We train physiotherapists and show walking aids at fairs, and we build our own demonstrators. We need a tabletop demonstrator of a stair-climbing assist leg: a powered device on the right side of a half-size plastic teaching skeleton that raises the thigh as for a stair, lowers it and lets it rest before the next step.

People standing beside it must be able to see how the motor's movement becomes a step. Our trainers switch it on and off with one switch. They don't program it or set the leg by hand. The shin and foot needn't be powered, but the foot must come down on the stand as on a tread without jamming. Someone will sooner or later hold the leg while it runs.

The skeleton is bought with its stand. The hip axis is 452 mm above the table, with 222 mm from hip to knee, 191 mm to the ankle and 82 mm on to the toes. The leg hangs 60 mm from the middle plane. The base is 206 mm across and 17 mm high, with a 7 mm rod. The pelvis has no mounting face but may be drilled, and stiff joints may be eased.

It works indoors at 10 to 35 °C. This is a cheap product. Our workshop has printers, a lathe, a mill, saws and a soldering bench; sheet cutting, moulding, castings, circuit boards and catalogue parts come from outside.

| Need | Target or limit |
|---|---|
| Number a year | 5 |
| Leg to be raised | 0.15 kg |
| Thigh swing | at least 30° |
| One full step at top speed | at most 6 s, adjustable slower |
| Rest with the leg down | at least a third of each cycle |
| Supply | 7.4 V battery, 6 h of running |
| Leg blocked | drive off within 1 s |
| Reach sideways from the middle plane | at most 145 mm |
| Mass with skeleton and stand | at most 1.6 kg |

---

**What it takes to lift half a leg**

I start with the hip moment. If half of the 0.15 kg sits in the femur and half hangs from the knee, a thigh raised 51° from plumb asks 9.81 × 0.075 × (0.11 + 0.222) × 0.78 = 0.19 N m. A link and a cradle of about 115 g at 0.13 m add 0.11, so I need about 0.30 N m.

The cheap motor for this is a plastic TT gear motor, 1:220, with 0.25 N m at stall and 45 rpm unloaded. Put straight on the hip it would stall, and it would have to reverse twice a step. A stronger hobby servo could do it, but it needs a controller, and the spectator would see a leg move with no visible cause. A linkage in plain view suits the brief better: the motor turns one way and the links make the step.

**A step with a rest in it**

A crank of 70 mm sits low behind the thigh, 187 mm from the hip, and pushes a pin 140 mm down a thigh link. With a fixed coupler the crank can turn fully only if the coupler is at least 70 + 187 − 140 = 117 mm long. At 120 mm the thigh would swing 63°, end 9° behind plumb and never rest.

So I give the coupler a slot. Its inner end, 100 mm from the crank pin, pushes the thigh up. Once the thigh is down on its stop, the slot slides over the pin. The thigh link then moves from 11° to 46° from plumb, a swing of 35°. The femur lies 5.5° further forward in its cradle. The crank spends about 80° lifting, 78° lowering and 202° with the leg at rest.

At rest the slot pin is 86 mm from the crank's axis, so the coupler must reach 86 + 70 = 156 mm. The slot allows 158 mm.

During the lift the hip turns at most 0.6° per degree of crank. Even if that fell together with the greatest hip moment, the crank would need 0.18 N m. Driven directly, that is nearly three quarters of the motor's stall torque, and a step takes 1.3 s. I add a 3:1 gear pair, 10 and 30 teeth of module 2. With 90% efficiency the crank has 0.25 × 3 × 0.9 = 0.68 N m at stall and 0.17 at a quarter of that, where I want a small brushed motor to work. Unloaded it turns at 15 rpm.

The price is at the top of the lift, where crank and coupler come into line. If someone holds the leg down 10° of crank before that point, the coupler pushes with 0.675 / (0.07 × sin 17.4°) = 32 N. Only 2 mm of travel then remains at the slot pin. The push has already closed the play, so bending must take it up, and nearer the top the force grows past 32 N. The strength of links and pins at that higher force still has to be worked out.

**Layers beside the hip**

For five sets a year moulds are out of the question. Laser-cut acrylic would do for flat links, but the thigh link needs posts that reach 28.6 mm inward past the frame. Nearly everything is therefore filament-printed PLA, flat on the bed so that the layers run along the bars. The links are 30 mm wide and 5 mm thick. Crank and thigh link share one layer and the coupler runs 3 mm in front. Headed pins of 14.6 mm run in 15 mm holes, which is enough at this speed.

The frame is a 70 mm disc with a bar 22 × 8 mm. Behind most of the bar a bracket, 10 mm thick at the motor and 7 mm at the stem, carries motor and gear. A peg places the two, two screws clamp them, and a cable tie goes round both. The gear turns on a fixed 5 mm stainless axle. Its hollow square hub keys the crank, so the spectator can look through the crank at the axle's end.

The motor's shaft is plastic. The pinion therefore has its own 9.6 mm journal, running in a 10 mm bore of the frame, which takes the side load. It is printed in PETG because it sits on the warm motor.

The hip pin is glued into the thigh link and turns in 32 mm of bore, 8 in the frame and 24 in the drum behind it. With 0.3 mm of play the thigh can tilt by 0.3 / 32, or 0.54°. The cradle passes 4.6 mm behind the bracket's stem, and the tilt takes under 2 mm of that.

**Holding on to bone**

The pelvis offers no flat face. The drum's foot is hollowed to the ilium and held by three drilling screws in a triangle, with rubber caps on their points. The hip bore stays open while I sight it on the femur's head, so each skeleton sets its own axis. Two 4 mm dowels, 56 mm apart, place the frame on the drum, and one M4 screw holds it. Screw and hip bore can't share the disc's centre, so the bore sits 14 mm from it.

The femur lies in a saddle in the cradle, bound by two turns of elastic cord that pass under a bridge. One cradle peg stands in a round hole and the other in a slot, so small errors in their spacing don't matter.

**The foot meets the base**

With the thigh down and the shin plumb, the ankle is 48 mm above the table. The toes reach 82 mm, so a stiff leg would jam. I ease the right knee and ankle until they swing on their 3 mm pins. The toes then touch, slide and turn up as the foot comes down. I expect about 3 mm to spare at the stop, which has to be tested.

**Supply and wiring**

Two protected 18650 cells in a switched holder stand on the base, on the side away from the device, with the regulator board taped on top. A trimmer sets 4 to 6 V for speed. A monitor in the motor's lead trips at 0.48 A, between the 0.35 A of a lift and the 0.67 A or more of a stall. It stays off until the switch is cycled. The board in the model doesn't carry the monitor, the regulator's chip, the fuse or the diode against reversed cells yet; all four must be added. The two plugs are of different families and can't be swapped. The motor's leads run up past the rod to the fixed bracket, so no wire crosses a moving joint.

**Putting it together**

Axle and motor go on the bracket, then peg, frame bar, screws, tie and pinion. The linkage is built on the bench, cradle included. The drum is screwed to the ilium and the frame to the drum. The linkage then slides on from outside, hip pin into its bore and gear onto its axle. A square washer and a snap ring hold the gear, and one screw standing in a groove keeps the hip pin. With the cord untied and the thigh raised, taking out ring, washer and keeper screw frees the whole linkage again.

**Against the brief**

- Five a year: met; no piece needs a mould.
- Lifting 0.15 kg: met on paper, 0.18 N m needed against 0.68 at stall.
- Swing of 30°: met, 35°.
- Step in 6 s: met on paper; 4 s unloaded, and 15 × (1 − 0.18 / 0.675) = 11.0 rpm, or 5.5 s, if the full load lasted all round. The trimmer makes it slower.
- Rest for a third of the cycle: met, 202° of 360°.
- 7.4 V and 6 h: met on paper, 2.6 Ah / 0.35 A = 7.4 h.
- Off within 1 s when blocked: to be tested once the board carries the monitor; I expect half a second.
- 145 mm sideways: met without the cover asked for below, to be checked with it. The pin heads stand at 126.4 mm, and about 128 mm with the hip's tilt, which leaves 17 mm for the cover.
- 1.6 kg: missed with a cover of 2 mm acrylic, 1.44 + 0.185 = 1.625 kg. I estimate 1.44 kg without it, still to be weighed.
- People beside it and a hand on the leg: missed; fingers can get between the gears and links.
- Foot landing without jamming: to be tested.
- Movement in view: met as drawn, with gears, crank and coupler outside the frame; to be looked at again through the cover.
- One switch, nothing to set by hand: met on paper; once the board is complete, the holder's switch is all that a trainer needs to start and stop the drive.
- 10 to 35 °C: not shown; PLA softens near 60 °C, and the bracket's temperature at the motor must be measured in a 6 h run at 35 °C.
- Low cost: not costed; bought parts and printing hours must be priced before release.

Some weak spots remain. The gears and links have no guard, so fingers can be pinched. Before release a clear fixed cover must close off these places, within the 145 mm and the 1.6 kg. It has to stay open where the thigh link's posts swing, so what a finger can still reach there must be checked. Drawn round all that crank, coupler and thigh link sweep, its face is about 530 cm², with a rim 88 cm long and 2.8 cm deep. In 2 mm acrylic that makes (530 + 88 × 2.8) × 0.2 × 1.19 = 185 g, and only 160 g are left. I still have to work out a lighter cover that can't be pressed into the links, and where to hold it, as the crank sweeps over the whole lower end of the frame. It must also leave room for a thigh lifted by hand. The model doesn't have this cover yet. With the power off only gearbox friction holds the leg, and it may sink to its stop; whether that can pinch a hand must be tested, and a brake added if so. At one point of the rest the slot has only 2 mm left, so lifting the leg by hand there pulls on the drive. I must lengthen the slot or show that gears and links bear the pull. At the end of the lowering the coupler is within 30° of the thigh link's line, and only the leg's weight brings it down, which has to be tried against the hip's friction. PLA also softens in a closed car in summer, so the demonstrator shouldn't be left in one.

design.py (build123d, millimetres) builds the pieces and their assembly, and ends with product, the parts list, where each made piece names the folder of its shop programs. Its other words: bodies: what moves as one, the first standing still; joins: how the copies of a body hold; joints: a tree, each at 0 in the pose drawn; holds_by: the pair that keeps a setting, or hand, or load; flexible: thin and springy; stops: copies that meet at the end of a range; loops: pins that close a linkage; couples: gears, screws, belts and cables; followers: pushed along until they touch; cables: drawn only; order: each copy with the way it comes from, and how far; show: about six seconds of the product at work; in_place: wound, tied or threaded where it sits; carries: the load of its use; yearly: how many are made in a year; spec: the ratings, loads, sizes and flows of such a product; drives: what moves each axis; tools: tool points with their payload. Part 1 of 2:

FILE: design.py
"""Stair-climbing assist leg device: a printed crank and slotted coupler lift the thigh of a half-size teaching skeleton."""

import functools
from itertools import accumulate
from math import acos, asin, atan2, cos, degrees, dist, hypot, pi, radians, sin, sqrt, tan

from build123d import *


# Printed fits
LEAD_IN = 0.4  # chamfer on bores, pins and edges
RUN = 0.4  # play of a printed pivot, off the pin
SLIP = 0.2  # play of a pilot
END_PLAY = 0.4
M3_CLEAR, M4_CLEAR = 3.4, 4.5
M3_INSERT_D, M4_INSERT_D, INSERT_L = 4, 5, 6  # brass heat-set inserts
INSERT_HOLE_L = 8
BUTTON_SEAT_D = 6.4  # counterbore for ISO 7380 M3

# Frame: u forward and v up from the middle of the hip disc
PITCH = 20
DISC_D, FRAME_T = 70, 8  # thickness
BAR_W, BAR_END = 22, -203
FRAME_HOLE_D, FIRST_HOLE = 10, -65
ROW_U = (BAR_W - DISC_D) / 2
ROW = [(ROW_U, FIRST_HOLE - k * PITCH) for k in range(8)]
TIE_HOLE, PEG_HOLE, FOOT_HOLE = ROW[3], ROW[5], ROW[7]
HIP_UV, AXLE_UV = (-11, -9), (-66.5, -187.6)
CENTRE_D, CENTRE_FLOOR = 14, 2.6
DRUM_T = 24
DOWELS, DOWEL_D, DOWEL_L, DOWEL_OUT = [(-28, 0), (28, 0)], 4, 12, 4.5  # ISO 2338; they place and clock the frame on the drum
DOWEL_SEAT_D, DOWEL_HOLE_D, DOWEL_SEAT_L, DOWEL_HOLE_L = 3.97, 4.1, DOWEL_L - DOWEL_OUT, DOWEL_OUT + 0.5  # tight in the drum, free in the frame
FOOT_T, FOOT_W = 24, 14  # the spacer's foot on the ilium
FOOT_SCREWS = [(-11, 15, 37), (15, 3, 34), (7, 26, 34)]  # u, v and how deep the head is sunk
FOOT_SCREW_D, FOOT_SCREW_L, FOOT_SCREW_HEAD, FOOT_SCREW_CORE, FOOT_SCREW_POINT = 3.5, 25, 7.3, 2.8, 4  # drilling screw DIN 7504 P
TIP_CAP_D, TIP_CAP_L, TIP_CAP_WALL = 3.2, 6, 0.8  # soft caps on their points

# Drive bracket
BRACKET_T, BRACKET_TOP, BRACKET_END, BRACKET_FRONT = 10, -72, -218, -11  # thickness
TOE_U, TOE_H, THROAT_R = -64, 48, 15  # the toe's end, behind the gear
NUT_POCKET_D, NUT_FLOOR = 20, 3  # room for a socket, and for the motor's solder tab
BRACKET_SCREWS = [(ROW_U, FIRST_HOLE - k * PITCH) for k in (1.5, 4.5)]
STEM_T, STEM_END = 7, BRACKET_SCREWS[-1][1]  # the stem is thinner where the cradle passes behind it
BRACKET_GRIP, FRAME_INSERT_HOLE_L, PINION_PASSAGE_D = 5, 6.6, 11
PEG_COLLAR_D, PEG_COLLAR_T = 13, 1

# Gear pair: 20 degree involutes
MODULE, PRESSURE_ANGLE, BACKLASH = 2, 20, 0.3
GEAR_TEETH, GEAR_T, GEAR_BORE = 30, 8, 5.1  # width and bore
PINION_TEETH, PINION_SHIFT, PINION_ADDENDUM, PINION_T, CENTRES = 10, 0.4, 0.9, 6.6, 40.8
PINION_GAP, PINION_WEB, PINION_KEYHOLE = 0.6, 2, 5
HUB, WINDOW = 18, 13
CRANK_BOSS_AT, CRANK_BOSS_D, CRANK_BOSS_L = (19, 0), 8, 5
AXLE_D, AXLE_HEX, AXLE_TAIL, AXLE_THREAD, AXLE_PITCH, AXLE_NOSE = 5, 12, 11, 8, 0.8, 3.8
AXLE_END_CHAMFER, AXLE_TAIL_CHAMFER = 0.3, 0.6
RING_WIRE, RING_GROOVE_R, RING_GROOVE_D, RING_PLAY = 0.8, 0.5, 4.2, 0.5  # DIN 7993 A5
WASHER_T, SQUARE_WASHER, SQUARE_WASHER_R, SQUARE_WASHER_BORE = 1, WINDOW - RUN, 0.8, AXLE_D + SLIP

# Links
LINK_W, LINK_T, LINK_HOLE_D = 30, 5, 15  # thickness
CRANK_R = 70
SLOT_IN, SLOT_OUT, COUPLER_L = 5 * PITCH, 158, 164
THIGH_HOLES, ROCKER = 9, 7 * PITCH
HIP_BOSS_D = 24
POST_AT, KNEE_POST_AT, POST_PEG_D, POST_PEG_W = 5.5 * PITCH, 8.5 * PITCH, 6, 9
POST_SCREWS = [(POST_AT - 5, -10.5), (KNEE_POST_AT, POST_PEG_W)]  # the first stands beside the tie
HEAD_D, HEAD_T, PIN_D = 30, 4, LINK_HOLE_D - RUN
SPACER_D, SPACER_T, RETAINER_D, RETAINER_T, RETAINER_PILOT_D, RETAINER_PILOT_L = 24, 3, 20, 3, 9, 1
PIN_L = 2 * LINK_T + SPACER_T + 2 * END_PLAY
HIP_BORE, HIP_RUN = 12, 0.3  # the hip's bearing, through frame and drum
KEEPER_Z, KEEPER_SEAT, KEEPER_GROOVE_D, KEEPER_GROOVE = 7, 14.5, 8.4, (-1.1, 2.4)  # a screw in the drum stands in the hip pin's groove
TIE_W, TIE_T, TIE_HEAD = 2.5, 1, (3.6, 4.7, 5)

# Cradle: along and across the femur, from the hip axis
CRADLE_SKEW, CRADLE_FROM, CRADLE_TO, CRADLE_MID, CRADLE_W = 5.5, 60, 229, -9.5, 50
CRADLE_BEVEL, CRADLE_WALL, CRADLE_DEPTH = 4, 2.4, 26  # wall and depth
PEG_SLOT_L, CRADLE_SCREW_HOLE = 7, 3.6  # the knee post's peg stands in a slot; the screws' holes are ISO 273 coarse
SADDLE_AT, SADDLE_MID, SADDLE_W, SADDLE_FLOOR, SADDLE_GAP = 150, 1.5, 15.4, 15.2, 6
BRIDGE_W, BRIDGE_H, BRIDGE_DEPTH, BRIDGE_BEVEL = 14.6, 9.5, 8, 5  # the band passes under it
EAR_AT, EAR_L, EYE_DEPTH, EYE_L, EYE_H, EYE_ROOF = 205.5, 22, 36, 15, 2.8, 5
BAND_AT, BAND_R, BAND_CORD, BAND_PITCH, BAND_TURNS = (223, -2), 28, 2.8, 2.3, 3
TAUT_CORD, KNOT_D = 2.4, 6  # stretched by a third

# TT gear motor 1:220
TT_GEAR_MOTOR_L = 70  # overall length with the front lug
TT_GEAR_MOTOR_W = 22.5  # gearbox width
TT_GEAR_MOTOR_T = 18.8  # gearbox thickness
TT_GEAR_MOTOR_SHAFT = 5.4  # shaft diameter
TT_GEAR_MOTOR_FLAT = 3.7  # shaft thickness across its two flats
TT_GEAR_MOTOR_OUT = 9  # shaft length above the gearbox, for the wheel
TT_GEAR_MOTOR_BACK = 0  # shaft length below z = 0, 0 where there is a shaft on one side only
TT_GEAR_MOTOR_HX = 20.5  # mounting holes behind the shaft's axis
TT_GEAR_MOTOR_HY = 17.5  # spacing of the two mounting holes
TT_GEAR_MOTOR_HOLE = 3  # mounting hole
TT_GEAR_MOTOR_LUG = 14.3  # the front lug's hole before the shaft's axis
MOTOR_HOLES = [(-TT_GEAR_MOTOR_HX, side * TT_GEAR_MOTOR_HY / 2) for side in (-1, 1)]
MOTOR_TAB, MOTOR_TIE_AT, LEAD_NICHE = (-48, 8.2), -35, (-10.5, 3.3)  # the leads lie between can and strap, under the tie
MOTOR_GIRTH = [(12.2, 2.7), (6.8, 7.6)]  # corners of strap and can
MOTOR_RPM, MOTOR_STALL, MESH_EFFICIENCY = 45, 0.25, 0.9

# Stand, supply and regulator
BASE_D, BASE_TOP_D, BASE_RIM, BASE_H, ROD_D, ROD_FOOT, ROD_L = 206, 110, 3, 17, 7, 5, 464
BOX_L, BOX_W, BOX_H, BOX_WALL, BOX_AT = 90, 43, 24, 1.6, (-5, 28.5)  # the long pattern, for protected cells
CELL_D, CELL_L, CELL_PITCH, CELL_FROM = 18.6, 69, 19.6, -30
CELL_Z = BOX_WALL + CELL_D / 2
SWITCH_AT, SWITCH_TRAVEL = (-12, 13), 3
LID_SCREW, LID_SCREW_HEAD = Location((42, 0, 0), (180, 0, 0)), 4.5
TAPE_L, TAPE_W, TAPE_T = 29, 41, 3
BOARD_L, BOARD_W, BOARD_T, BOARD_AT = 22, 50, 1.6, (-5, 31)
SOCKET_AT, SOCKET_PITCH, SOCKET_L, SOCKET_W, SOCKET_H, SOCKET_BACK = (8, -19.5), 3.81, 9.2, 9, 7.2, 1.2
PLUG_L, PLUG_H, PLUG_NOSE, WIRE_H = 9.4, 11, 6.5, 4.5
XH_AT, XH_PITCH, XH_W, XH_H, XH_WALL = (-7.5, 19.5), 2.5, 7.4, 6.1, 0.8  # the motor's connector, JST XH: neither plug fits the other's socket
XH_L, XH_MOUTH, XH_TAIL, XH_TAIL_W = 7, 9.2, 2.3, 1.2
XH_NOSE, XH_GRIP, XH_RIB, XH_PLAY = 5.5, 2.2, 0.8, 0.1
TRIMMER_AT, TRIMMER_W, TRIMMER_H, TRIMMER_PINS = (5, -8.6), 9.5, 4.8, [(0, -2.54), (2.54, 0), (0, 2.54)]
KNOB_D, KNOB_H = 9.5, 15
CHOKE_AT, CHOKE_D, CHOKE_W, CHOKE_PITCH = (-3.2, 4.4), 14, 5.6, 5.3
WIRE_D = 1.3

# The bought skeleton, from the lumbar spine down, without trunk, arms and hands
# Each row is a place along the bone, then its two edges forward and its two edges outward
FEMUR_L, SHIN_L, LEG_Y, HIP_Y, BALL_D, HINGE_PIN_D = 222, 191, 60, 40, 22, 3
HINGE_EYE_D = HINGE_PIN_D - 0.04  # the idle leg is tight on its pins and stays as it is posed
FREE_EYE_D = HINGE_PIN_D + SLIP  # the driven leg's knee and ankle are eased, so that shin and foot hang freely
FEMUR = [(-10, -8, 8, -11, 4), (6, -11, 10, -13, 5), (30, -6, 8, -11, 3), (62, -3, 10, -10, 3), (95, -3, 10, -10, 3), (125, -4, 9, -10, 4), (155, -6, 9, -10, 5),
         (170, -7, 10, -10, 7), (186, -9, 12, -12, 10), (200, -11, 12, -14, 14), (214, -16, 13, -17, 17), (237, -15, 14, -17, 17)]
KNEECAP = [(220, 11, 20, -8, 8), (231, 10, 21, -9, 9), (243, 8, 17, -6, 6)]
TIBIA = [(19, -18, 17, -13, 15), (31, -17, 17, -13, 15), (39, -7, 15, -11, 11), (47, -4, 14, -10, 9), (58, -3, 11, -8, 6), (90, -3, 11, -7, 5), (125, -4, 11, -7, 5), (157, -5, 8, -8, 5), (176, -8, 9, -11, 9), (183, -8, 9, -11, 9)]
FIBULA = [(30, -7, 7, 8, 19), (39, -7, 7, 8, 19), (55, -5, 3, 10, 16), (82, -5, 5, 10, 15), (131, -5, 5, 9, 14), (168, -6, 5, 7, 14), (186, -9, 7, 8, 16), (198, -8, 6, 9, 16)]
ANKLE_KNOB = [(168, -6, 7, -12, -4), (183, -6, 8, -15, -8), (194, -4, 6, -14, -9)]
TALUS = [(-15, -12, 0, -6, 6), (-3, -14, 6, -7, 7), (8, -12, 4, -8, 7), (20, -10, 2, -9, 5)]
HEEL = [(-21, -30, -17, -4, 10), (-10, -32, -14, -4, 11), (2, -27, -8, -4, 10), (20, -23, -7, -3, 12)]
INSTEP = [(13, -19, -1, -9, 8), (24, -20, -1, -10, 9), (33, -20, -1, -10, 10)]
TARSALS = [[(12, -9, 3, -9, 7), (16, -10, 4, -10, 8), (20, -9, 3, -9, 7)],  # navicular
           [(16, -24, -11, 2, 14), (23, -24, -10, 1, 15), (29, -23, -11, 2, 14)],  # cuboid
           [(19, -12, -3, -1, 11), (25, -12, -3, -2, 12), (31, -12, -4, -1, 11)],  # three cuneiforms
           [(20, -6, 2, -6, 5), (25, -6, 3, -7, 6), (30, -6, 1, -6, 5)],
           [(19, -12, 0, -13, -3), (25, -13, 1, -14, -3), (32, -11, 0, -13, -4)],
           [(26, -27, -19, 5, 13), (31, -25, -18, 5, 13), (42, -23, -20, 8, 11)]]  # the knob at the little toe's root
TOES = [(-2.5, -7.5, -9, 81, 3.6), (-7.5, -11.5, -2, 82, 2.9), (-12, -15, 4, 80, 2.8), (-16.5, -18.5, 9, 76, 2.7), (-20.5, -22, 13, 71, 2.7)]  # root, tip, outward, reach from the ankle, radius
TOE_ROOT, TOE_SWELL = 22, [(0, 1.2), (0.18, 1.1), (0.4, 0.65), (0.55, 1.05), (0.68, 0.6), (0.78, 0.85), (0.88, 0.55), (1, 0.7)]
ILIUM = [(-29, 20, 38, 18, 28), (-15, 8, 48, 30, 39), (0, 5, 52, 38, 46), (20, 4, 46, 40, 47), (35, -2, 32, 40, 47), (49, -8, 10, 39, 47)]
ISCHIUM = [(-62, 5, 18, 24, 37), (-55, 2, 19, 24, 39), (-46, 1, 17, 26, 39), (-37, 4, 19, 26, 38), (-25, 0, 19, 26, 39), (-4, -8, 16, 24, 38)]
LOWER_RAMUS = [(1, -52, -42, 29, 38), (12, -57, -48, 25, 35), (24, -60, -52, 17, 29), (35, -60, -51, 9, 21)]
UPPER_RAMUS = [(1, -47, -36, 31, 41), (12, -44, -33, 25, 38), (24, -38, -24, 17, 31), (37, -32, -14, 8, 25)]
SACRUM = [(-42, -9, -4, -3, 3), (-20, -14, -5, -7, 7), (5, -22, -6, -18, 18), (24, -28, 0, -35, 35), (45, -24, 10, -30, 30)]
SYMPHYSIS = [(-53, 29, 37, -6, 6), (-45, 29, 40, -8, 8), (-35, 32, 42, -7, 7)]
VERTEBRA_D, VERTEBRA_PITCH, SPINE_X, SPINE_FROM, VERTEBRAE = 26, 13, 1, 43, 3
SPINOUS = [(-27, -1, 6, -2, 2), (-17, 1, 8, -2.5, 2.5), (-5, 2, 8, -6, 6)]
TRANSVERSE = [(-24, 3, 7, -16, -11), (0, 2.4, 7.6, -15, -7), (24, 3, 7, -16, -11)]

DISC_AT, FRAME_TILT, CRANK_ANGLE, THIGH_ANGLE = (-10.5, 461), 2.5, 6, -39.5
SHIN_ANGLE, FOOT_ANGLE = -80, -51
LEFT_FEMUR_ANGLE, LEFT_SHIN_ANGLE, LEFT_FOOT_ANGLE = -66, -100.5, -28

# Layers: the y of each piece's inner face
FRAME_FACE = -100
FRAME_Y = FRAME_FACE + FRAME_T
BRACKET_Y = FRAME_Y + BRACKET_T
DRUM_Y = FRAME_Y + DRUM_T
GEAR_Y = FRAME_FACE - WASHER_T
LINK_Y = GEAR_Y - GEAR_T
COUPLER_Y = LINK_Y - LINK_T - SPACER_T
CRADLE_GAP = 4.6  # the hip's play takes 1.6 of it
CRADLE_Y = FRAME_Y + STEM_T + CRADLE_GAP  # its outer face, which passes behind the bracket's stem
POST_L = CRADLE_Y - LINK_Y
HIP_BOSS_L = FRAME_FACE - LINK_Y - END_PLAY
HIP_PIN_L = DRUM_Y - LINK_Y + LINK_T
AXLE_END = FRAME_T + WASHER_T + GEAR_T + AXLE_NOSE
RING_Z = WASHER_T + GEAR_T + WASHER_T + RING_WIRE / 2 + RING_PLAY


def polar(point, radius, angle):
    return point[0] + radius * cos(radians(angle)), point[1] + radius * sin(radians(angle))


def turned(point, angle, origin=(0, 0)):
    """A point of a link that lies at origin, turned by angle."""
    return polar(polar(origin, point[0], angle), point[1], angle + 90)


def bearing(start, end):
    return degrees(atan2(end[1] - start[1], end[0] - start[0]))


def on_frame(point):
    return turned(point, FRAME_TILT, DISC_AT)


def layer(point, y, angle=0):
    """Places a flat piece in the plane of the stride, with its z pointing outward."""
    return Location((point[0], y, point[1]), (90, 0, angle))


def xyz(point, y):
    return [point[0], y, point[1]]


INWARD = Rot(180, 0, 0)
PINION_HOLE = polar(AXLE_UV, CENTRES, CRANK_ANGLE - FRAME_TILT)
AXLE, PINION, HIP = on_frame(AXLE_UV), on_frame(PINION_HOLE), on_frame(HIP_UV)
CRANK_PIN = polar(AXLE, CRANK_R, CRANK_ANGLE)
SLOT_PIN = polar(HIP, ROCKER, THIGH_ANGLE)
COUPLER_ANGLE = bearing(CRANK_PIN, SLOT_PIN)
FEMUR_ANGLE = THIGH_ANGLE + CRADLE_SKEW
KNEE = polar(HIP, FEMUR_L, FEMUR_ANGLE)
ANKLE = polar(KNEE, SHIN_L, SHIN_ANGLE)
LEFT_KNEE = polar(HIP, FEMUR_L, LEFT_FEMUR_ANGLE)
LEFT_ANKLE = polar(LEFT_KNEE, SHIN_L, LEFT_SHIN_ANGLE)
MOTOR_SCREWS = [(PINION_HOLE[0] + u, PINION_HOLE[1] + v) for u, v in MOTOR_HOLES]
POST_PEGS = [(POST_AT, POST_PEG_W), (KNEE_POST_AT, -POST_PEG_W)]
KEEPER = Location((HIP_UV[0] - KEEPER_SEAT, HIP_UV[1], KEEPER_Z), (0, -90, 0))  # the seat of its head, in the drum
ON_BED = (Align.CENTER, Align.CENTER, Align.MIN)
HANGING = (Align.CENTER, Align.CENTER, Align.MAX)


def level(part, z):
    """The edges of a part that lie flat at height z."""
    return [edge for edge in part.edges() if abs((box := edge.bounding_box()).min.Z - z) + abs(box.max.Z - z) < 1e-3]


def tooth_outline(teeth, shift, addendum=1):
    """Involute teeth with the first one on +x."""
    pressure = radians(PRESSURE_ANGLE)
    pitch = MODULE * teeth / 2
    base, tip, root = pitch * cos(pressure), pitch + MODULE * (addendum + shift), pitch - MODULE * (1.25 - shift)
    thickness = MODULE * (pi / 2 + 2 * shift * tan(pressure)) - BACKLASH / 2
    radii = [base + (tip - base) * (k / 6) ** 1.5 for k in range(7)]
    flank = [(r, degrees(thickness / pitch / 2 + tan(pressure) - pressure - tan(acos(base / r)) + acos(base / r))) for r in radii]
    foot, land, step = flank[0][1], flank[-1][1], 360 / teeth
    with BuildSketch(mode=Mode.PRIVATE) as outline:
        with BuildLine():
            for k in range(teeth):
                for side in (-1, 1):
                    Line(polar((0, 0), root, k * step + side * foot), polar((0, 0), base, k * step + side * foot))
                    Spline([polar((0, 0), r, k * step + side * half) for r, half in flank])
                CenterArc((0, 0), tip, k * step - land, 2 * land)
                CenterArc((0, 0), root, k * step + foot, step - 2 * foot)
        make_face()
    return outline.sketch


# Made pieces

def make_frame_bar():
    with BuildPart() as frame:
        with BuildSketch():
            Circle(DISC_D / 2)
            with Locations((ROW_U, BAR_END / 2)):
                Rectangle(BAR_W, -BAR_END)
            with Locations(*ROW[:6], PINION_HOLE):
                Circle(FRAME_HOLE_D / 2, mode=Mode.SUBTRACT)
            with Locations(HIP_UV):
                Circle(HIP_BORE / 2, mode=Mode.SUBTRACT)
        extrude(amount=FRAME_T)
        with Locations((0, 0, FRAME_T)):
            CounterBoreHole(M4_CLEAR / 2, CENTRE_D / 2, FRAME_T - CENTRE_FLOOR)
        with Locations(*DOWELS):
            Cylinder(DOWEL_HOLE_D / 2, DOWEL_HOLE_L, align=ON_BED, mode=Mode.SUBTRACT)
        chamfer(level(frame, 0) + level(frame, FRAME_T), LEAD_IN)
        with Locations(*BRACKET_SCREWS):
            Cylinder(M3_INSERT_D / 2, FRAME_INSERT_HOLE_L, align=ON_BED, mode=Mode.SUBTRACT)
    return frame.part


def make_pelvis_spacer():
    """The drum behind the hip disc. Its foot is hollowed to the ilium, and is screwed on from outside while the open hip bore is sighted on the femur's head."""
    ilium = Pos(*HIP_UV, DRUM_Y) * Rot(0, 0, -FRAME_TILT) * iliac_wing()
    with BuildPart() as spacer:
        Cylinder(DISC_D / 2, DRUM_T, align=ON_BED)
        with Locations(HIP_UV):
            Hole(HIP_BORE / 2)
        with Locations((0, 0, DRUM_T)):
            Hole(M4_INSERT_D / 2, INSERT_HOLE_L + 2)
            with Locations(*DOWELS):
                Hole(DOWEL_SEAT_D / 2, DOWEL_SEAT_L)
        chamfer(level(spacer, 0) + level(spacer, DRUM_T), LEAD_IN)
        with BuildSketch():
            Polygon([(u, v) for u, v, _ in FOOT_SCREWS], align=None)
            offset(amount=FOOT_W / 2)
        extrude(amount=-FOOT_T)
        with Locations(*[(u, v, DRUM_T - sunk) for u, v, sunk in FOOT_SCREWS]):
            Cylinder((FOOT_SCREW_HEAD + RUN) / 2, DRUM_T + FOOT_T, align=ON_BED, mode=Mode.SUBTRACT)
            with Locations((0, 0, RUN / 2)):
                CounterSinkHole((FOOT_SCREW_D + RUN) / 2, (FOOT_SCREW_HEAD + RUN) / 2, counter_sink_angle=90)
        with Locations(KEEPER):
            Cylinder(BUTTON_SEAT_D / 2, DISC_D / 2, align=ON_BED, mode=Mode.SUBTRACT)
            Cylinder(M3_INSERT_D / 2, KEEPER_SEAT, align=HANGING, mode=Mode.SUBTRACT)
        add(ilium, mode=Mode.SUBTRACT)
    return spacer.part


def make_drive_bracket():
    rear = -DISC_D / 2
    with BuildPart() as bracket:
        with BuildSketch() as outline:
            with BuildLine():
                Polyline((TOE_U, BRACKET_END), (BRACKET_FRONT, BRACKET_END), (BRACKET_FRONT, BRACKET_TOP), (rear, BRACKET_TOP), (rear, BRACKET_END + TOE_H), (TOE_U, BRACKET_END + TOE_H))
                CenterArc((TOE_U, BRACKET_END + TOE_H / 2), TOE_H / 2, 90, 180)
            make_face()
            fillet(outline.vertices().sort_by_distance((rear, BRACKET_END + TOE_H))[0], THROAT_R)
            with Locations(*ROW[1:6], FOOT_HOLE):
                Circle(FRAME_HOLE_D / 2, mode=Mode.SUBTRACT)
            with Locations(PINION_HOLE):
                Circle(PINION_PASSAGE_D / 2, mode=Mode.SUBTRACT)
        extrude(amount=BRACKET_T)
        with Locations(AXLE_UV):
            Hole((AXLE_D + SLIP) / 2)
            Cylinder(NUT_POCKET_D / 2, BRACKET_T - NUT_FLOOR, align=ON_BED, mode=Mode.SUBTRACT)
        with Locations(*MOTOR_SCREWS):
            Cylinder(M3_INSERT_D / 2, INSERT_HOLE_L, align=ON_BED, mode=Mode.SUBTRACT)
        chamfer(level(bracket, 0) + level(bracket, BRACKET_T), LEAD_IN)
        with Locations((ROW_U, STEM_END)):
            Box(2 * BAR_W, BRACKET_TOP - STEM_END, BRACKET_T - STEM_T, align=(Align.CENTER, Align.MIN, Align.MIN), mode=Mode.SUBTRACT)
        with Locations(*BRACKET_SCREWS):
            Hole(M3_CLEAR / 2)
            Cylinder(BUTTON_SEAT_D / 2, BRACKET_T - BRACKET_GRIP, align=ON_BED, mode=Mode.SUBTRACT)
        with Locations((*PEG_HOLE, BRACKET_T - PEG_COLLAR_T)):
            Cylinder((PEG_COLLAR_D + RUN) / 2, PEG_COLLAR_T, align=ON_BED, mode=Mode.SUBTRACT)
            CounterSinkHole(FRAME_HOLE_D / 2, (PEG_COLLAR_D + RUN) / 2, counter_sink_angle=90)
    return bracket.part


def make_locating_peg():
    """A dowel that lines the motor up with the pinion's bore. Its collar lies shut in between bracket and frame bar."""
    with BuildPart() as peg:
        Cylinder((FRAME_HOLE_D - SLIP) / 2, BRACKET_T + FRAME_T, align=ON_BED)
        chamfer(level(peg, 0) + level(peg, BRACKET_T + FRAME_T), 2 * LEAD_IN)
        with Locations((0, 0, BRACKET_T - PEG_COLLAR_T)):
            Cylinder(PEG_COLLAR_D / 2, PEG_COLLAR_T, align=ON_BED)
            Cone((FRAME_HOLE_D - SLIP) / 2, PEG_COLLAR_D / 2, (PEG_COLLAR_D - FRAME_HOLE_D + SLIP) / 2, align=HANGING)
    return peg.part


def make_gear():
    """Its hollow square hub keys the crank, and a screw from behind holds the crank on."""
    with BuildPart() as gear:
        extrude(tooth_outline(GEAR_TEETH, 0).rotate(Axis.Z, 180 / GEAR_TEETH), amount=GEAR_T)
        with BuildSketch(Plane.XY.offset(GEAR_T)):
            Rectangle(HUB - SLIP, HUB - SLIP)
            Rectangle(WINDOW, WINDOW, mode=Mode.SUBTRACT)
        extrude(amount=LINK_T)
        chamfer(level(gear, GEAR_T + LINK_T), LEAD_IN)
        Hole(GEAR_BORE / 2)
        with Locations((*CRANK_BOSS_AT, GEAR_T)):
            CounterBoreHole(M3_CLEAR / 2, (CRANK_BOSS_D + RUN) / 2, CRANK_BOSS_L)
    return gear.part


def make_pinion():
    """Its journal passes through the bracket, runs in the frame bar and takes the side load off the motor's shaft."""
    journal = BRACKET_T + FRAME_T + PINION_GAP - 1
    socket = TT_GEAR_MOTOR_OUT - 1
    with BuildPart() as pinion:
        extrude(tooth_outline(PINION_TEETH, PINION_SHIFT, PINION_ADDENDUM), amount=PINION_T)
        Cylinder((FRAME_HOLE_D - RUN) / 2, journal, align=HANGING)
        with BuildSketch(Plane.XY.offset(-journal)):  # TT motor shaft: 5.4 with flats 3.7 apart
            Circle((TT_GEAR_MOTOR_SHAFT + SLIP) / 2)
            Rectangle(TT_GEAR_MOTOR_FLAT + SLIP, FRAME_HOLE_D, mode=Mode.INTERSECT)
        extrude(amount=socket, mode=Mode.SUBTRACT)
        chamfer(level(pinion, -journal), LEAD_IN)
        with Locations((0, 0, PINION_T)):
            CounterBoreHole(1.25, PINION_KEYHOLE / 2, PINION_T + journal - socket - PINION_WEB)
    return pinion.part


def make_axle():
    """z = 0 is the face of the bracket. The hexagon stands the gear off in front of the frame bar."""
    with BuildPart() as axle:
        with BuildSketch():
            RegularPolygon(AXLE_HEX / 2, 6, major_radius=False)
        extrude(amount=FRAME_T)
        with Locations((0, 0, -AXLE_TAIL)):
            Cylinder(AXLE_D / 2, AXLE_TAIL + AXLE_END, align=ON_BED)
        chamfer(level(axle, -AXLE_TAIL), AXLE_TAIL_CHAMFER)
        chamfer(level(axle, AXLE_END), AXLE_END_CHAMFER)
        with Locations((0, 0, FRAME_T + RING_Z)):  # groove for DIN 7993 A5
            Torus(RING_GROOVE_D / 2 + RING_GROOVE_R, RING_GROOVE_R, mode=Mode.SUBTRACT)
    return axle.part


def make_square_washer():
    with BuildPart() as washer:
        with BuildSketch():
            RectangleRounded(SQUARE_WASHER, SQUARE_WASHER, SQUARE_WASHER_R)
            Circle(SQUARE_WASHER_BORE / 2, mode=Mode.SUBTRACT)
        extrude(amount=WASHER_T)
    return washer.part


def make_crank():
    with BuildPart() as crank:
        with BuildSketch():
            with Locations((CRANK_R / 2, 0)):
                SlotCenterToCenter(CRANK_R, LINK_W)
            Rectangle(HUB, HUB, mode=Mode.SUBTRACT)
            with Locations((CRANK_R, 0)):
                Circle(LINK_HOLE_D / 2, mode=Mode.SUBTRACT)
        extrude(amount=LINK_T)
        chamfer(level(crank, 0) + level(crank, LINK_T), LEAD_IN)
        with Locations((*CRANK_BOSS_AT, -CRANK_BOSS_L)):
            Cylinder(CRANK_BOSS_D / 2, CRANK_BOSS_L, align=ON_BED)
            chamfer(level(crank, -CRANK_BOSS_L), LEAD_IN)
            Cylinder(M3_INSERT_D / 2, INSERT_HOLE_L, align=ON_BED, mode=Mode.SUBTRACT)
    return crank.part


def make_coupler():
    """The inner end of its slot lifts the thigh; the rest is lost motion."""
    with BuildPart() as coupler:
        with BuildSketch():
            with Locations((COUPLER_L / 2, 0)):
                SlotCenterToCenter(COUPLER_L, LINK_W)
            with Locations(*[(along, 0) for along in range(0, SLOT_IN, PITCH)]):
                Circle(LINK_HOLE_D / 2, mode=Mode.SUBTRACT)
            with Locations(((SLOT_IN + SLOT_OUT) / 2, 0)):
                SlotCenterToCenter(SLOT_OUT - SLOT_IN, LINK_HOLE_D, mode=Mode.SUBTRACT)
        extrude(amount=LINK_T)
        chamfer(level(coupler, 0) + level(coupler, LINK_T), LEAD_IN)
    return coupler.part


def make_thigh_link():
    length = THIGH_HOLES * PITCH
    with BuildPart() as link:
        with BuildSketch():
            with Locations((length / 2, 0)):
                SlotCenterToCenter(length, LINK_W)
        extrude(amount=LINK_T)
        Cylinder(HIP_BOSS_D / 2, HIP_BOSS_L, align=HANGING)
        with Locations((POST_AT, 0), (KNEE_POST_AT, 0)):  # two posts carry the cradle past the frame; the first is the thigh's back stop
            Box(PITCH, LINK_W, POST_L, align=HANGING)
        with Locations(*[(s, w, -POST_L) for s, w in POST_PEGS]):
            Cylinder((POST_PEG_D - SLIP) / 2, CRADLE_WALL, align=HANGING)
        with Locations(*[(k * PITCH, 0) for k in range(THIGH_HOLES + 1)]):
            Hole(LINK_HOLE_D / 2)
        with Locations(*[(s, w, -POST_L) for s, w in POST_SCREWS]):
            Cylinder(M3_INSERT_D / 2, INSERT_HOLE_L + 1, align=ON_BED, mode=Mode.SUBTRACT)
        chamfer(level(link, LINK_T) + level(link, -POST_L - CRADLE_WALL), LEAD_IN)
    return link.part


def make_thigh_cradle():
    """A channel, open toward the body. z = 0 is its outer face."""
    half, inside = CRADLE_W / 2, CRADLE_W / 2 - CRADLE_WALL
    bevel = CRADLE_BEVEL - CRADLE_WALL * (2 - sqrt(2))
    wall = [(half - CRADLE_BEVEL, 0), (half, CRADLE_BEVEL), (half, CRADLE_DEPTH), (inside, CRADLE_DEPTH), (inside, CRADLE_WALL + bevel), (inside - bevel, CRADLE_WALL)]
    front = CRADLE_MID + half - CRADLE_WALL / 2
    rear = 2 * BAND_AT[1] - front
    eaves = EYE_DEPTH + EYE_H / 2
    upper_peg, lower_peg = [turned(peg, -CRADLE_SKEW) for peg in POST_PEGS]
    with BuildPart() as cradle:
        with BuildSketch(Plane.YZ.offset(CRADLE_FROM)):
            Polygon([(CRADLE_MID + side * w, -depth) for side in (1, -1) for w, depth in wall[::side]], align=None)
        extrude(amount=CRADLE_TO - CRADLE_FROM, dir=(1, 0, 0))
        with Locations((EAR_AT + EAR_L / 2, CRADLE_MID + inside - bevel, -2 * CRADLE_BEVEL)):  # room for the kneecap
            Box(PITCH, PITCH, CRADLE_DEPTH, align=(Align.MIN, Align.MIN, Align.MAX), mode=Mode.SUBTRACT)
        with Locations(*[(SADDLE_AT + side * (SADDLE_GAP + CRADLE_WALL) / 2, CRADLE_MID, -CRADLE_WALL) for side in (-1, 1)]):  # the saddle that lifts the femur: two ribs and a bridge
            Box(CRADLE_WALL, 2 * inside, CRADLE_DEPTH - CRADLE_WALL, align=HANGING)
        with BuildSketch(Plane.YZ.offset(SADDLE_AT)) as bridge:
            with Locations((SADDLE_MID, -BRIDGE_DEPTH)):
                Rectangle(BRIDGE_W, BRIDGE_H, align=(Align.CENTER, Align.MAX))
            chamfer(bridge.vertices().group_by(Axis.Y)[-1], BRIDGE_BEVEL)
        extrude(amount=SADDLE_GAP / 2, both=True)
        with BuildSketch(Plane.YZ.offset(SADDLE_AT)):
            with Locations((SADDLE_MID, -SADDLE_FLOOR - CRADLE_DEPTH / 2)):
                SlotOverall(CRADLE_DEPTH, SADDLE_W, rotation=90)
        extrude(amount=SADDLE_GAP, both=True, mode=Mode.SUBTRACT)
        for across, root in ((front, CRADLE_DEPTH), (rear, CRADLE_WALL)):  # ears for the knee band's coils, with gabled eyes
            with BuildSketch(Plane.XZ.offset(-across)):
                for length, low, roof, mode in ((EAR_L, root, EYE_ROOF + CRADLE_WALL, Mode.ADD), (EYE_L, eaves - EYE_H, EYE_ROOF, Mode.SUBTRACT)):
                    gable = [(length / 2, low), (length / 2, eaves), (length / 2 - roof, eaves + roof)]
                    Polygon([(EAR_AT + side * s, -depth) for side in (-1, 1) for s, depth in gable[::-side]], align=None, mode=mode)
            extrude(amount=CRADLE_WALL / 2, both=True)
        with Locations((EAR_AT, rear, -CRADLE_WALL)):  # a rib braces the rear ear against the wall
            Box(CRADLE_WALL, rear - CRADLE_MID + inside, CRADLE_DEPTH - CRADLE_WALL, align=(Align.CENTER, Align.MAX, Align.MAX))
        with BuildSketch():  # the upper peg places the cradle; the lower one only clocks it, in a slot that points at the upper
            with Locations(upper_peg):
                Circle(POST_PEG_D / 2)
            with Locations(lower_peg):
                SlotOverall(PEG_SLOT_L, POST_PEG_D, rotation=bearing(upper_peg, lower_peg))
        extrude(amount=-CRADLE_WALL, mode=Mode.SUBTRACT)
        chamfer(cradle.faces().sort_by(Axis.Z)[-1].inner_wires().edges(), LEAD_IN)
        with Locations(Rot(0, 0, -CRADLE_SKEW)):
            with Locations(*POST_SCREWS):
                Hole(CRADLE_SCREW_HOLE / 2)
            with Locations(*[(POST_AT, side * (LINK_W + TIE_T + 1) / 2) for side in (-1, 1)]):
                Box(TIE_W + 1.5, TIE_T + 1, 2 * CRADLE_WALL, mode=Mode.SUBTRACT)
    return cradle.part


def make_link_pin():
    """z = 0 is the underside of the head."""
    with BuildPart() as pin:
        Cylinder(HEAD_D / 2, HEAD_T, align=ON_BED)
        Cylinder(PIN_D / 2, PIN_L, align=HANGING)
        with Locations((0, 0, -PIN_L)):
            Cylinder(RETAINER_PILOT_D / 2, RETAINER_PILOT_L + END_PLAY, align=ON_BED, mode=Mode.SUBTRACT)
            Cylinder(M3_INSERT_D / 2, RETAINER_PILOT_L + INSERT_HOLE_L, align=ON_BED, mode=Mode.SUBTRACT)
        chamfer(level(pin, HEAD_T) + level(pin, -PIN_L), LEAD_IN)
    return pin.part


def make_hip_pin():
    """Glued into the thigh link, it turns in frame and drum. z = 0 is the underside of the head."""
    seat, journal, root = LINK_T + HIP_BOSS_L, (HIP_BORE - HIP_RUN) / 2, KEEPER_GROOVE_D / 2
    low, high = KEEPER_GROOVE
    with BuildPart() as pin:
        Cylinder(HEAD_D / 2, HEAD_T, align=ON_BED)
        Cylinder((LINK_HOLE_D - SLIP) / 2, seat, align=HANGING)
        Cylinder(journal, HIP_PIN_L, align=HANGING)
        neck, shoulder = ShapeList(level(pin, -seat)).sort_by(SortBy.LENGTH)
        chamfer(level(pin, HEAD_T) + level(pin, -HIP_PIN_L) + [shoulder], LEAD_IN)
        fillet(neck, 2 * LEAD_IN)
        with BuildSketch(Plane.XZ):  # the keeper's groove; one flank slopes, to print without support
            with Locations((root, KEEPER_Z - HIP_PIN_L)):
                Polygon((0, low), (root, low - root), (root, high), (0, high), align=None)
        revolve(mode=Mode.SUBTRACT)
    return pin.part


def make_layer_spacer():
    with BuildPart() as spacer:
        Cylinder(SPACER_D / 2, SPACER_T, align=ON_BED)
        Hole(LINK_HOLE_D / 2)
        chamfer(level(spacer, SPACER_T), LEAD_IN)
    return spacer.part


def make_pin_retainer():
    """z = 0 bears on the end of the pin."""
    with BuildPart() as retainer:
        Cylinder(RETAINER_D / 2, RETAINER_T, align=HANGING)
        Cylinder((RETAINER_PILOT_D - SLIP) / 2, RETAINER_PILOT_L, align=ON_BED)
        chamfer(level(retainer, RETAINER_PILOT_L) + level(retainer, -RETAINER_T), LEAD_IN)
        Hole(M3_CLEAR / 2)
    return retainer.part


SOCKET = Pos(SOCKET_AT) * Rot(0, 0, 180)
SOCKET_PINS = [(0, -SOCKET_PITCH / 2), (0, SOCKET_PITCH / 2)]
XH_PINS = [(0, -XH_PITCH / 2), (0, XH_PITCH / 2)]
CHOKE_PINS = [(0, -CHOKE_PITCH / 2), (0, CHOKE_PITCH / 2)]
SOCKET_DRILL, XH_DRILL, TRIMMER_DRILL, CHOKE_DRILL = 1.2, 1, 0.8, 0.8


def make_regulator_board():
    with BuildPart() as board:
        Box(BOARD_L, BOARD_W, BOARD_T, align=ON_BED)
        for place, pins, drill in ((SOCKET, SOCKET_PINS, SOCKET_DRILL), (XH_AT, XH_PINS, XH_DRILL), (TRIMMER_AT, TRIMMER_PINS, TRIMMER_DRILL), (CHOKE_AT, CHOKE_PINS, CHOKE_DRILL)):
            with Locations(place), Locations(*pins):
                Hole(drill / 2)
    return board.part


# Bought pieces

def make_tt_gear_motor_gearbox():
    with BuildPart() as box:
        with Locations((-7.5, 0, TT_GEAR_MOTOR_T / 2)):
            Box(37.6, TT_GEAR_MOTOR_W, TT_GEAR_MOTOR_T)
        fillet(box.edges().filter_by(Axis.Z).group_by(Axis.X)[-1], 5)
        fillet(box.edges().filter_by(Axis.Z).group_by(Axis.X)[0], 1.5)
        chamfer(box.faces().sort_by(Axis.Z)[-1].edges() + box.faces().sort_by(Axis.Z)[0].edges(), 0.5)
        with BuildSketch(Plane.XY.offset(TT_GEAR_MOTOR_T / 2 + 2)):
            with Locations((-7.5, 0)):
                Rectangle(50, 50)
                RectangleRounded(37, TT_GEAR_MOTOR_W - 0.6, 4.7, mode=Mode.SUBTRACT)
        extrude(amount=0.3, mode=Mode.SUBTRACT)  # parting line of the two halves
        with Locations((TT_GEAR_MOTOR_LUG - 3, 0, TT_GEAR_MOTOR_T / 2)):
            Box(6, 5.4, 3)  # front lug
        with Locations((TT_GEAR_MOTOR_LUG, 0, TT_GEAR_MOTOR_T / 2)):
            Cylinder(2.7, 3)
            Cylinder(TT_GEAR_MOTOR_HOLE / 2, 4, mode=Mode.SUBTRACT)
        with Locations((0, 0, TT_GEAR_MOTOR_T)):
            Cylinder(4.5, 0.8)  # ring round the shaft
        with Locations((-11, 0, -1)):
            Cylinder(2, 2)  # locating peg
        with Locations((-16, TT_GEAR_MOTOR_W / 2 - 0.1, TT_GEAR_MOTOR_T / 2), (-16, 0.1 - TT_GEAR_MOTOR_W / 2, TT_GEAR_MOTOR_T / 2)):
            Box(2, 1.8, 3)  # hooks for the strap
        with Locations((-TT_GEAR_MOTOR_HX, TT_GEAR_MOTOR_HY / 2, 0), (-TT_GEAR_MOTOR_HX, -TT_GEAR_MOTOR_HY / 2, 0)):
            Cylinder(TT_GEAR_MOTOR_HOLE / 2, 3 * TT_GEAR_MOTOR_T, mode=Mode.SUBTRACT)
        Cylinder(TT_GEAR_MOTOR_SHAFT / 2 + 0.1, 3 * TT_GEAR_MOTOR_T, mode=Mode.SUBTRACT)
    return box.part


def make_tt_gear_motor_motor():
    end = TT_GEAR_MOTOR_LUG + 2.7 - TT_GEAR_MOTOR_L + 1  # inside the strap
    with BuildPart() as motor:
        with BuildSketch(Plane.YZ.offset(-26.3)):
            Circle(10.1)
            Rectangle(21, 15.1, mode=Mode.INTERSECT)
        extrude(amount=end + 28.3)
        with BuildSketch(Plane.YZ.offset(end + 2)):
            Circle(5)  # rear bearing
        extrude(amount=-1)
        with Locations((end + 4, 0, 8.2), (end + 4, 0, -8.2)):
            Box(0.4, 2.2, 2)  # solder tabs
    return motor.part.moved(Location((0, 0, TT_GEAR_MOTOR_T / 2)))


def make_tt_gear_motor_strap():
    end = TT_GEAR_MOTOR_LUG + 2.7 - TT_GEAR_MOTOR_L
    with BuildPart() as strap:
        with Locations(((end - 14) / 2, 0, TT_GEAR_MOTOR_T / 2)):
            Box(-14 - end, TT_GEAR_MOTOR_W + 1.8, 5.4)
        with Locations((end + 31, 0, TT_GEAR_MOTOR_T / 2)):
            Box(60, TT_GEAR_MOTOR_W + 0.2, 6, mode=Mode.SUBTRACT)
        with Locations((-16, 0, TT_GEAR_MOTOR_T / 2)):
            Box(2.4, TT_GEAR_MOTOR_W + 4, 3.4, mode=Mode.SUBTRACT)  # windows that catch the hooks
    return strap.part


def make_tt_gear_motor_shaft():
    with BuildPart() as shaft:
        with BuildSketch(Plane.XY.offset(-TT_GEAR_MOTOR_BACK)):
            Circle(TT_GEAR_MOTOR_SHAFT / 2)
            Rectangle(TT_GEAR_MOTOR_FLAT, TT_GEAR_MOTOR_SHAFT, mode=Mode.INTERSECT)
        extrude(amount=TT_GEAR_MOTOR_BACK + TT_GEAR_MOTOR_T + TT_GEAR_MOTOR_OUT)
        with Locations((0, 0, TT_GEAR_MOTOR_T / 2)):
            Cylinder(TT_GEAR_MOTOR_SHAFT / 2, TT_GEAR_MOTOR_T - 1)  # round in its bearings
        with Locations((0, 0, TT_GEAR_MOTOR_T + TT_GEAR_MOTOR_OUT), (0, 0, -TT_GEAR_MOTOR_BACK)):
            Cylinder(0.9, 14, mode=Mode.SUBTRACT)  # for the wheel's screw
    return shaft.part


def screw(d, length, head_d, head_h, key, crown):
    with BuildPart() as part:
        Cylinder(head_d / 2, head_h, align=ON_BED)
        fillet(level(part, head_h), crown)
        Cylinder(d / 2, length, align=HANGING)
        chamfer(level(part, -length), 0.12 * d)
        with BuildSketch(Plane.XY.offset(head_h)):
            RegularPolygon(key / 2, 6, major_radius=False)
        extrude(amount=-0.55 * head_h, mode=Mode.SUBTRACT)
    return part.part


def make_motor_screw():  # ISO 4762 M3x25
    return screw(3, 25, 5.5, 3, 2.5, 0.3)


def make_button_screw():  # ISO 7380 M3x10
    return screw(3, 10, 5.7, 1.65, 2, 1.4)


def make_centre_screw():  # ISO 7380 M4x10
    return screw(4, 10, 7.6, 2.2, 2.5, 1.9)


def make_pinion_screw():
    with BuildPart() as part:
        Cylinder(2.1, 1.8, align=ON_BED)
        fillet(level(part, 1.8), 0.8)
        Cylinder(1.1, 4.7, align=HANGING)
        with Locations((0, 0, -4.7)):
            Cone(0.2, 1.1, 1.8, align=HANGING)
    return part.part


def make_pelvis_screw():
    """Countersunk, with a drill point: it makes its own hole and thread in the PVC. z = 0 is the top of the head."""
    with BuildPart() as part:
        Cone(FOOT_SCREW_D / 2, FOOT_SCREW_HEAD / 2, (FOOT_SCREW_HEAD - FOOT_SCREW_D) / 2, align=HANGING)
        Cylinder(FOOT_SCREW_D / 2, FOOT_SCREW_L - FOOT_SCREW_POINT, align=HANGING)
        Cylinder(FOOT_SCREW_CORE / 2, FOOT_SCREW_L, align=HANGING)
        chamfer(level(part, -FOOT_SCREW_L), 1)
        with PolarLocations(0, 2, angular_range=180):  # cross recess
            Box(3.4, 0.9, 1.5, align=HANGING, mode=Mode.SUBTRACT)
    return part.part


def make_tip_cap():
    """z = 0 is its floor."""
    with BuildPart() as cap:
        with Locations((0, 0, -TIP_CAP_WALL)):
            Cylinder(TIP_CAP_D / 2 + TIP_CAP_WALL, TIP_CAP_L + TIP_CAP_WALL, align=ON_BED)
        fillet(level(cap, -TIP_CAP_WALL), TIP_CAP_WALL)
        Cylinder(TIP_CAP_D / 2, TIP_CAP_L, align=ON_BED, mode=Mode.SUBTRACT)
    return cap.part


def make_dowel():  # ISO 2338 4x12
    with BuildPart() as dowel:
        Cylinder(DOWEL_D / 2, DOWEL_L, align=ON_BED)
        chamfer(dowel.edges().filter_by(GeomType.CIRCLE), 0.4)
    return dowel.part


def ring(bore, outside, thickness, align=ON_BED):
    with BuildPart() as part:
        Cylinder(outside / 2, thickness, align=align)
        Hole(bore / 2)
    return part.part


def make_axle_nut():  # ISO 7040 M5
    with BuildPart() as nut:
        with BuildSketch():
            RegularPolygon(4, 6, major_radius=False)
        extrude(amount=4.7)
        Cylinder(3.75, 6.2, align=ON_BED)
        chamfer(level(nut, 6.2), 0.55)
        Hole(AXLE_D / 2)
    return nut.part


def make_snap_ring():
    with BuildPart() as snap:
        Torus(AXLE_D / 2, RING_WIRE / 2, major_angle=331)
    return snap.part


def cable_tie(width, height):
    """Drawn tight round a section of width by height that hangs under z = 0, its head at the back and its tail cut off."""
    with BuildPart() as tie:
        with BuildSketch(Plane.XZ):
            with Locations((0, -height / 2)):
                RectangleRounded(width + 2 * TIE_T, height + 2 * TIE_T, TIE_T)
                Rectangle(width, height, mode=Mode.SUBTRACT)
        extrude(amount=TIE_W / 2, both=True)
        with Locations(((width + TIE_HEAD[0]) / 2, 0, -height)):
            Box(*TIE_HEAD, align=HANGING)
            Box(TIE_T, TIE_W, TIE_HEAD[2], align=HANGING, mode=Mode.SUBTRACT)
    return tie.part


FRAME_TIE_W = BAR_W / 2 - sqrt(FRAME_HOLE_D ** 2 - TIE_W ** 2) / 2


def make_frame_tie():
    return cable_tie(FRAME_TIE_W, FRAME_T + STEM_T)


def make_cradle_tie():
    return cable_tie(LINK_W, LINK_T + POST_L + CRADLE_WALL)


def make_motor_tie():
    """Drawn tight round the motor's can, strap and leads."""
    with BuildPart() as tie:
        with BuildSketch(Plane.YZ) as loop:
            girth = Polygon([(y * a, z * b) for a, b in ((1, 1), (-1, 1), (-1, -1), (1, -1)) for y, z in MOTOR_GIRTH[::a * b]], align=None)
            offset(amount=TIE_T)
            add(girth, mode=Mode.SUBTRACT)
        extrude(loop.sketch, amount=TIE_W / 2, both=True)
        with Locations((0, 0, -MOTOR_GIRTH[1][1])):
            Box(TIE_HEAD[1], TIE_HEAD[2], TIE_HEAD[0], align=HANGING)
    return tie.part


def make_knee_band():
    """Two stretched turns of about 6 N bind the femur into the saddle. From their knot the spare length runs to three loose coils in the cradle's ears."""
    half, bone_depth = (BRIDGE_W + TAUT_CORD) / 2, SADDLE_FLOOR + SADDLE_W / 2
    under, bevel = TAUT_CORD / 2 - BRIDGE_DEPTH, BRIDGE_BEVEL + TAUT_CORD * (1 - sqrt(0.5))
    round_the_bridge = [(half, -bone_depth), (half, under - bevel), (half - bevel, under)]
    knot = Vector(SADDLE_AT, SADDLE_MID, -bone_depth - (SADDLE_W + KNOT_D) / 2)
    tail = Vector(BAND_AT[0] - BAND_R, BAND_AT[1], -EYE_DEPTH) - knot
    with BuildPart() as band:
        with BuildSketch(Plane((*BAND_AT, -EYE_DEPTH), x_dir=(1, 0, 0), z_dir=(0, -1, 0))):
            with Locations(*[Location((BAND_R - k * BAND_PITCH, 0), 180) for k in range(BAND_TURNS)]):
                Circle(BAND_CORD / 2)
        revolve(axis=Axis((*BAND_AT, 0), (0, 0, 1)))
        with Locations(Plane(knot, z_dir=tail)):
            Cylinder(TAUT_CORD / 2, tail.length, align=ON_BED)
        with Locations(knot):
            Sphere(KNOT_D / 2)
        for side in (-1, 1):
            with BuildLine(Plane((SADDLE_AT + side * BAND_CORD / 2, SADDLE_MID, 0), x_dir=(0, 1, 0), z_dir=(1, 0, 0))) as turn:
                FilletPolyline([(way * w, z) for way in (1, -1) for w, z in round_the_bridge[::way]], radius=TAUT_CORD)
                CenterArc((0, -bone_depth), half, 180, 180)
            path = turn.wire()
            with BuildSketch(Plane(path @ 0, z_dir=path % 0)):
                Circle(TAUT_CORD / 2)
            sweep(path=path)
    return band.part

def make_battery_case():
    """Closed on top; the lid slides in underneath from +x. Switch and leads are at -x."""
    with BuildPart() as case:
        Box(BOX_L, BOX_W, BOX_H, align=ON_BED)
        fillet(case.edges().filter_by(Axis.Z) + level(case, BOX_H), 1.5)
        with BuildSketch(Plane.YZ.offset(CELL_FROM)):  # two troughs; their ends are the contacts
            with Locations((-CELL_PITCH / 2, CELL_Z), (CELL_PITCH / 2, CELL_Z)):
                Circle(CELL_D / 2 + 0.1)
                Rectangle(CELL_D + 0.2, CELL_Z, align=(Align.CENTER, Align.MAX))
        extrude(amount=CELL_L, mode=Mode.SUBTRACT)
        with Locations((-BOX_L / 2 + BOX_WALL, 0, BOX_WALL)):  # the switch's room
            Box(BOX_L / 2 + CELL_FROM - 2 * BOX_WALL - 1, BOX_W - 2 * BOX_WALL, BOX_H - 2 * BOX_WALL, align=(Align.MIN, Align.CENTER, Align.MIN), mode=Mode.SUBTRACT)
        extrude(lid_section(0), amount=BOX_L, mode=Mode.SUBTRACT)
        with Locations((-BOX_L / 2, SWITCH_AT[0] + SWITCH_TRAVEL / 2, SWITCH_AT[1])):
            Box(4 * BOX_WALL, 4.2 + SWITCH_TRAVEL, 4.2, mode=Mode.SUBTRACT)
        with Locations(LID_SCREW):
            Hole(1, 8)
    return case.part


def lid_section(play):
    half = BOX_W / 2 - 1.6 - play
    with BuildSketch(Plane.YZ.offset(CELL_FROM - 1 + play), mode=Mode.PRIVATE) as section:
        Polygon((-half, 0), (half, 0), (half + 0.8, BOX_WALL), (-half - 0.8, BOX_WALL), align=None)
    return section.sketch


def make_battery_lid():
    with BuildPart() as lid:
        extrude(lid_section(0.1), amount=BOX_L / 2 - CELL_FROM + 0.9)
        with Locations(LID_SCREW):
            CounterSinkHole(1.1, LID_SCREW_HEAD / 2, counter_sink_angle=90)
    return lid.part


def make_battery_switch():
    """x = 0 is the outside of the wall, which runs between the knob's cap and its slider."""
    with BuildPart() as knob:
        Box(BOX_WALL + 0.2, 4, 4, align=(Align.MIN, Align.CENTER, Align.CENTER))
        with Locations((-0.75, 0)):
            Box(1.5, 5, 5.6)
        with Locations((BOX_WALL + 0.6, 0)):
            Box(1, 8 + SWITCH_TRAVEL, 6)
    return knob.part


def make_lid_screw():  # ISO 10642 M2x6
    with BuildPart() as part:
        Cone(1, LID_SCREW_HEAD / 2, LID_SCREW_HEAD / 2 - 1, align=HANGING)
        Cylinder(1, 6, align=HANGING)
        with BuildSketch():
            RegularPolygon(0.65, 6, major_radius=False)
        extrude(amount=-0.8, mode=Mode.SUBTRACT)
    return part.part


def make_cell():  # 18650 with its protection board and button top
    with BuildPart() as cell:
        Cylinder(CELL_D / 2, CELL_L - 1.2, align=ON_BED)
        chamfer(cell.edges().filter_by(GeomType.CIRCLE), 0.4)
        Cylinder(3.3, CELL_L, align=ON_BED)
    return cell.part


def make_foam_tape():
    with BuildPart() as tape:
        Box(TAPE_L, TAPE_W, TAPE_T, align=ON_BED)
    return tape.part


def make_socket():
    """The battery's two-pole header for a 3.81 mm terminal plug, open toward +x. The rib in its roof keys the plug."""
    with BuildPart() as socket:
        with Locations((-SOCKET_BACK, 0)):
            Box(SOCKET_L, SOCKET_W, SOCKET_H, align=(Align.MIN, Align.CENTER, Align.MIN))
        with Locations((SOCKET_L - SOCKET_BACK, 0, 1)):
            Box(PLUG_NOSE, SOCKET_W - 1.4, SOCKET_H - 2, align=(Align.MAX, Align.CENTER, Align.MIN), mode=Mode.SUBTRACT)
        with Locations((SOCKET_L - SOCKET_BACK, 0, SOCKET_H)):
            Box(PLUG_NOSE, 0.8, 2, align=(Align.MAX, Align.CENTER, Align.MAX))
        with Locations(*SOCKET_PINS):
            Cylinder(0.5, BOARD_T, align=HANGING)
    return socket.part


def make_plug():
    """Screw-terminal plug; x = 0 is the mouth of its socket."""
    with BuildPart() as plug:
        Box(PLUG_L, SOCKET_W - 0.6, PLUG_H, align=(Align.MIN, Align.CENTER, Align.MIN))
        chamfer(plug.edges().filter_by(Axis.Y).group_by(Axis.Z)[-1], 2)
        with Locations((0, 0, 1.05)):
            Box(PLUG_NOSE, SOCKET_W - 1.5, SOCKET_H - 2.1, align=(Align.MAX, Align.CENTER, Align.MIN))
        with Locations((0, 0, SOCKET_H)):
            Box(PLUG_NOSE, 1, 2.1, align=(Align.MAX, Align.CENTER, Align.MAX), mode=Mode.SUBTRACT)
        with Locations(*SOCKET_PINS):
            with Locations((PLUG_L / 2, 0, PLUG_H)):
                Hole(1.4, 2)
            with Locations((PLUG_L, 0, WIRE_H)):
                Box(8, 2.4, 2.8, mode=Mode.SUBTRACT)
    return plug.part


def make_motor_socket():
    """Side-entry header JST S2B-XH-A, open toward +x. Two slots in its roof key the plug."""
    with BuildPart() as socket:
        with Locations((XH_MOUTH, 0)):
            Box(XH_L, XH_W, XH_H, align=(Align.MAX, Align.CENTER, Align.MIN))
        with Locations((XH_MOUTH, 0, XH_H / 2)):
            Box(XH_NOSE, XH_W - 2 * XH_WALL, XH_H - 2 * XH_WALL, align=(Align.MAX, Align.CENTER, Align.CENTER), mode=Mode.SUBTRACT)
        with Locations((XH_MOUTH, 0, XH_H)), Locations(*XH_PINS):
            Box(XH_NOSE, XH_RIB + 2 * XH_PLAY, XH_WALL, align=(Align.MAX, Align.CENTER, Align.MAX), mode=Mode.SUBTRACT)
        with Locations(*[(-XH_TAIL, side * (XH_W - XH_TAIL_W) / 2) for side in (-1, 1)]):
            Box(XH_TAIL + XH_MOUTH - XH_L, XH_TAIL_W, XH_H / 2, align=(Align.MIN, Align.CENTER, Align.MIN))
        with Locations((0, 0, XH_H / 2)), Locations(*XH_PINS):  # the bent pins
            Cylinder(0.4, XH_H / 2 + BOARD_T, align=HANGING)
            Box(XH_MOUTH - XH_L, 0.6, 0.6, align=(Align.MIN, Align.CENTER, Align.MAX))
    return socket.part


def make_motor_plug():
    """Crimp housing JST XHP-2; x = 0 is the mouth of its socket."""
    with BuildPart() as plug:
        with Locations((0, 0, XH_H / 2)):
            Box(XH_GRIP, XH_W - XH_PLAY, XH_H - XH_WALL, align=(Align.MIN, Align.CENTER, Align.CENTER))
            Box(XH_NOSE, XH_W - 2 * XH_WALL - XH_PLAY, XH_H - 2 * XH_WALL - XH_PLAY, align=(Align.MAX, Align.CENTER, Align.CENTER))
        with Locations((0, 0, XH_H - XH_WALL / 2)), Locations(*XH_PINS):
            Box(XH_NOSE, XH_RIB, XH_WALL, align=(Align.MAX, Align.CENTER, Align.MAX))
        with Locations((XH_GRIP, 0, XH_H / 2)), Locations(*XH_PINS):
            Box(XH_NOSE, 2, 3, align=(Align.MAX, Align.CENTER, Align.CENTER), mode=Mode.SUBTRACT)
    return plug.part


def make_trimmer():
    with BuildPart() as trimmer:
        Box(TRIMMER_W, TRIMMER_W, TRIMMER_H, align=ON_BED)
        with Locations((0, 0, TRIMMER_H)):
            Hole(2.05, 2)
        with Locations(*TRIMMER_PINS):
            Cylinder(0.25, BOARD_T, align=HANGING)
    return trimmer.part


def make_trimmer_knob():
    with BuildPart() as knob:
        with BuildSketch():
            Circle(KNOB_D / 2)
            with PolarLocations(KNOB_D / 2, 10):
                Circle(0.6, mode=Mode.SUBTRACT)
        extrude(amount=KNOB_H)
        Cylinder(2, 2, align=HANGING)
    return knob.part


def make_choke():
    with BuildPart() as choke:
        with BuildSketch(Plane.XZ):
            with Locations((0, CHOKE_D / 2)):
                Circle(CHOKE_D / 2)
                Circle(2, mode=Mode.SUBTRACT)
        extrude(amount=CHOKE_W / 2, both=True)
        fillet(choke.edges().filter_by(GeomType.CIRCLE), 1.8)
        with Locations(*[(x, y, -BOARD_T) for x, y in CHOKE_PINS]):
            Cylinder(0.3, BOARD_T + 3, align=ON_BED)
    return choke.part


def make_stand_base():
    with BuildPart() as base:
        with BuildSketch(Plane.XZ):
            with BuildLine():
                Polyline((BASE_TOP_D / 2, BASE_H), (ROD_D / 2, BASE_H), (ROD_D / 2, ROD_FOOT), (0, ROD_FOOT), (0, 0), (BASE_D / 2, 0), (BASE_D / 2, BASE_RIM))
                TangentArc((BASE_TOP_D / 2, BASE_H), (BASE_D / 2, BASE_RIM), tangent=(1, 0))
            make_face()
        revolve()
    return base.part


def make_stand_rod():
    with BuildPart() as rod:
        Cylinder(ROD_D / 2, ROD_L, align=ON_BED)
        chamfer(rod.edges().filter_by(GeomType.CIRCLE), 0.8)
    return rod.part
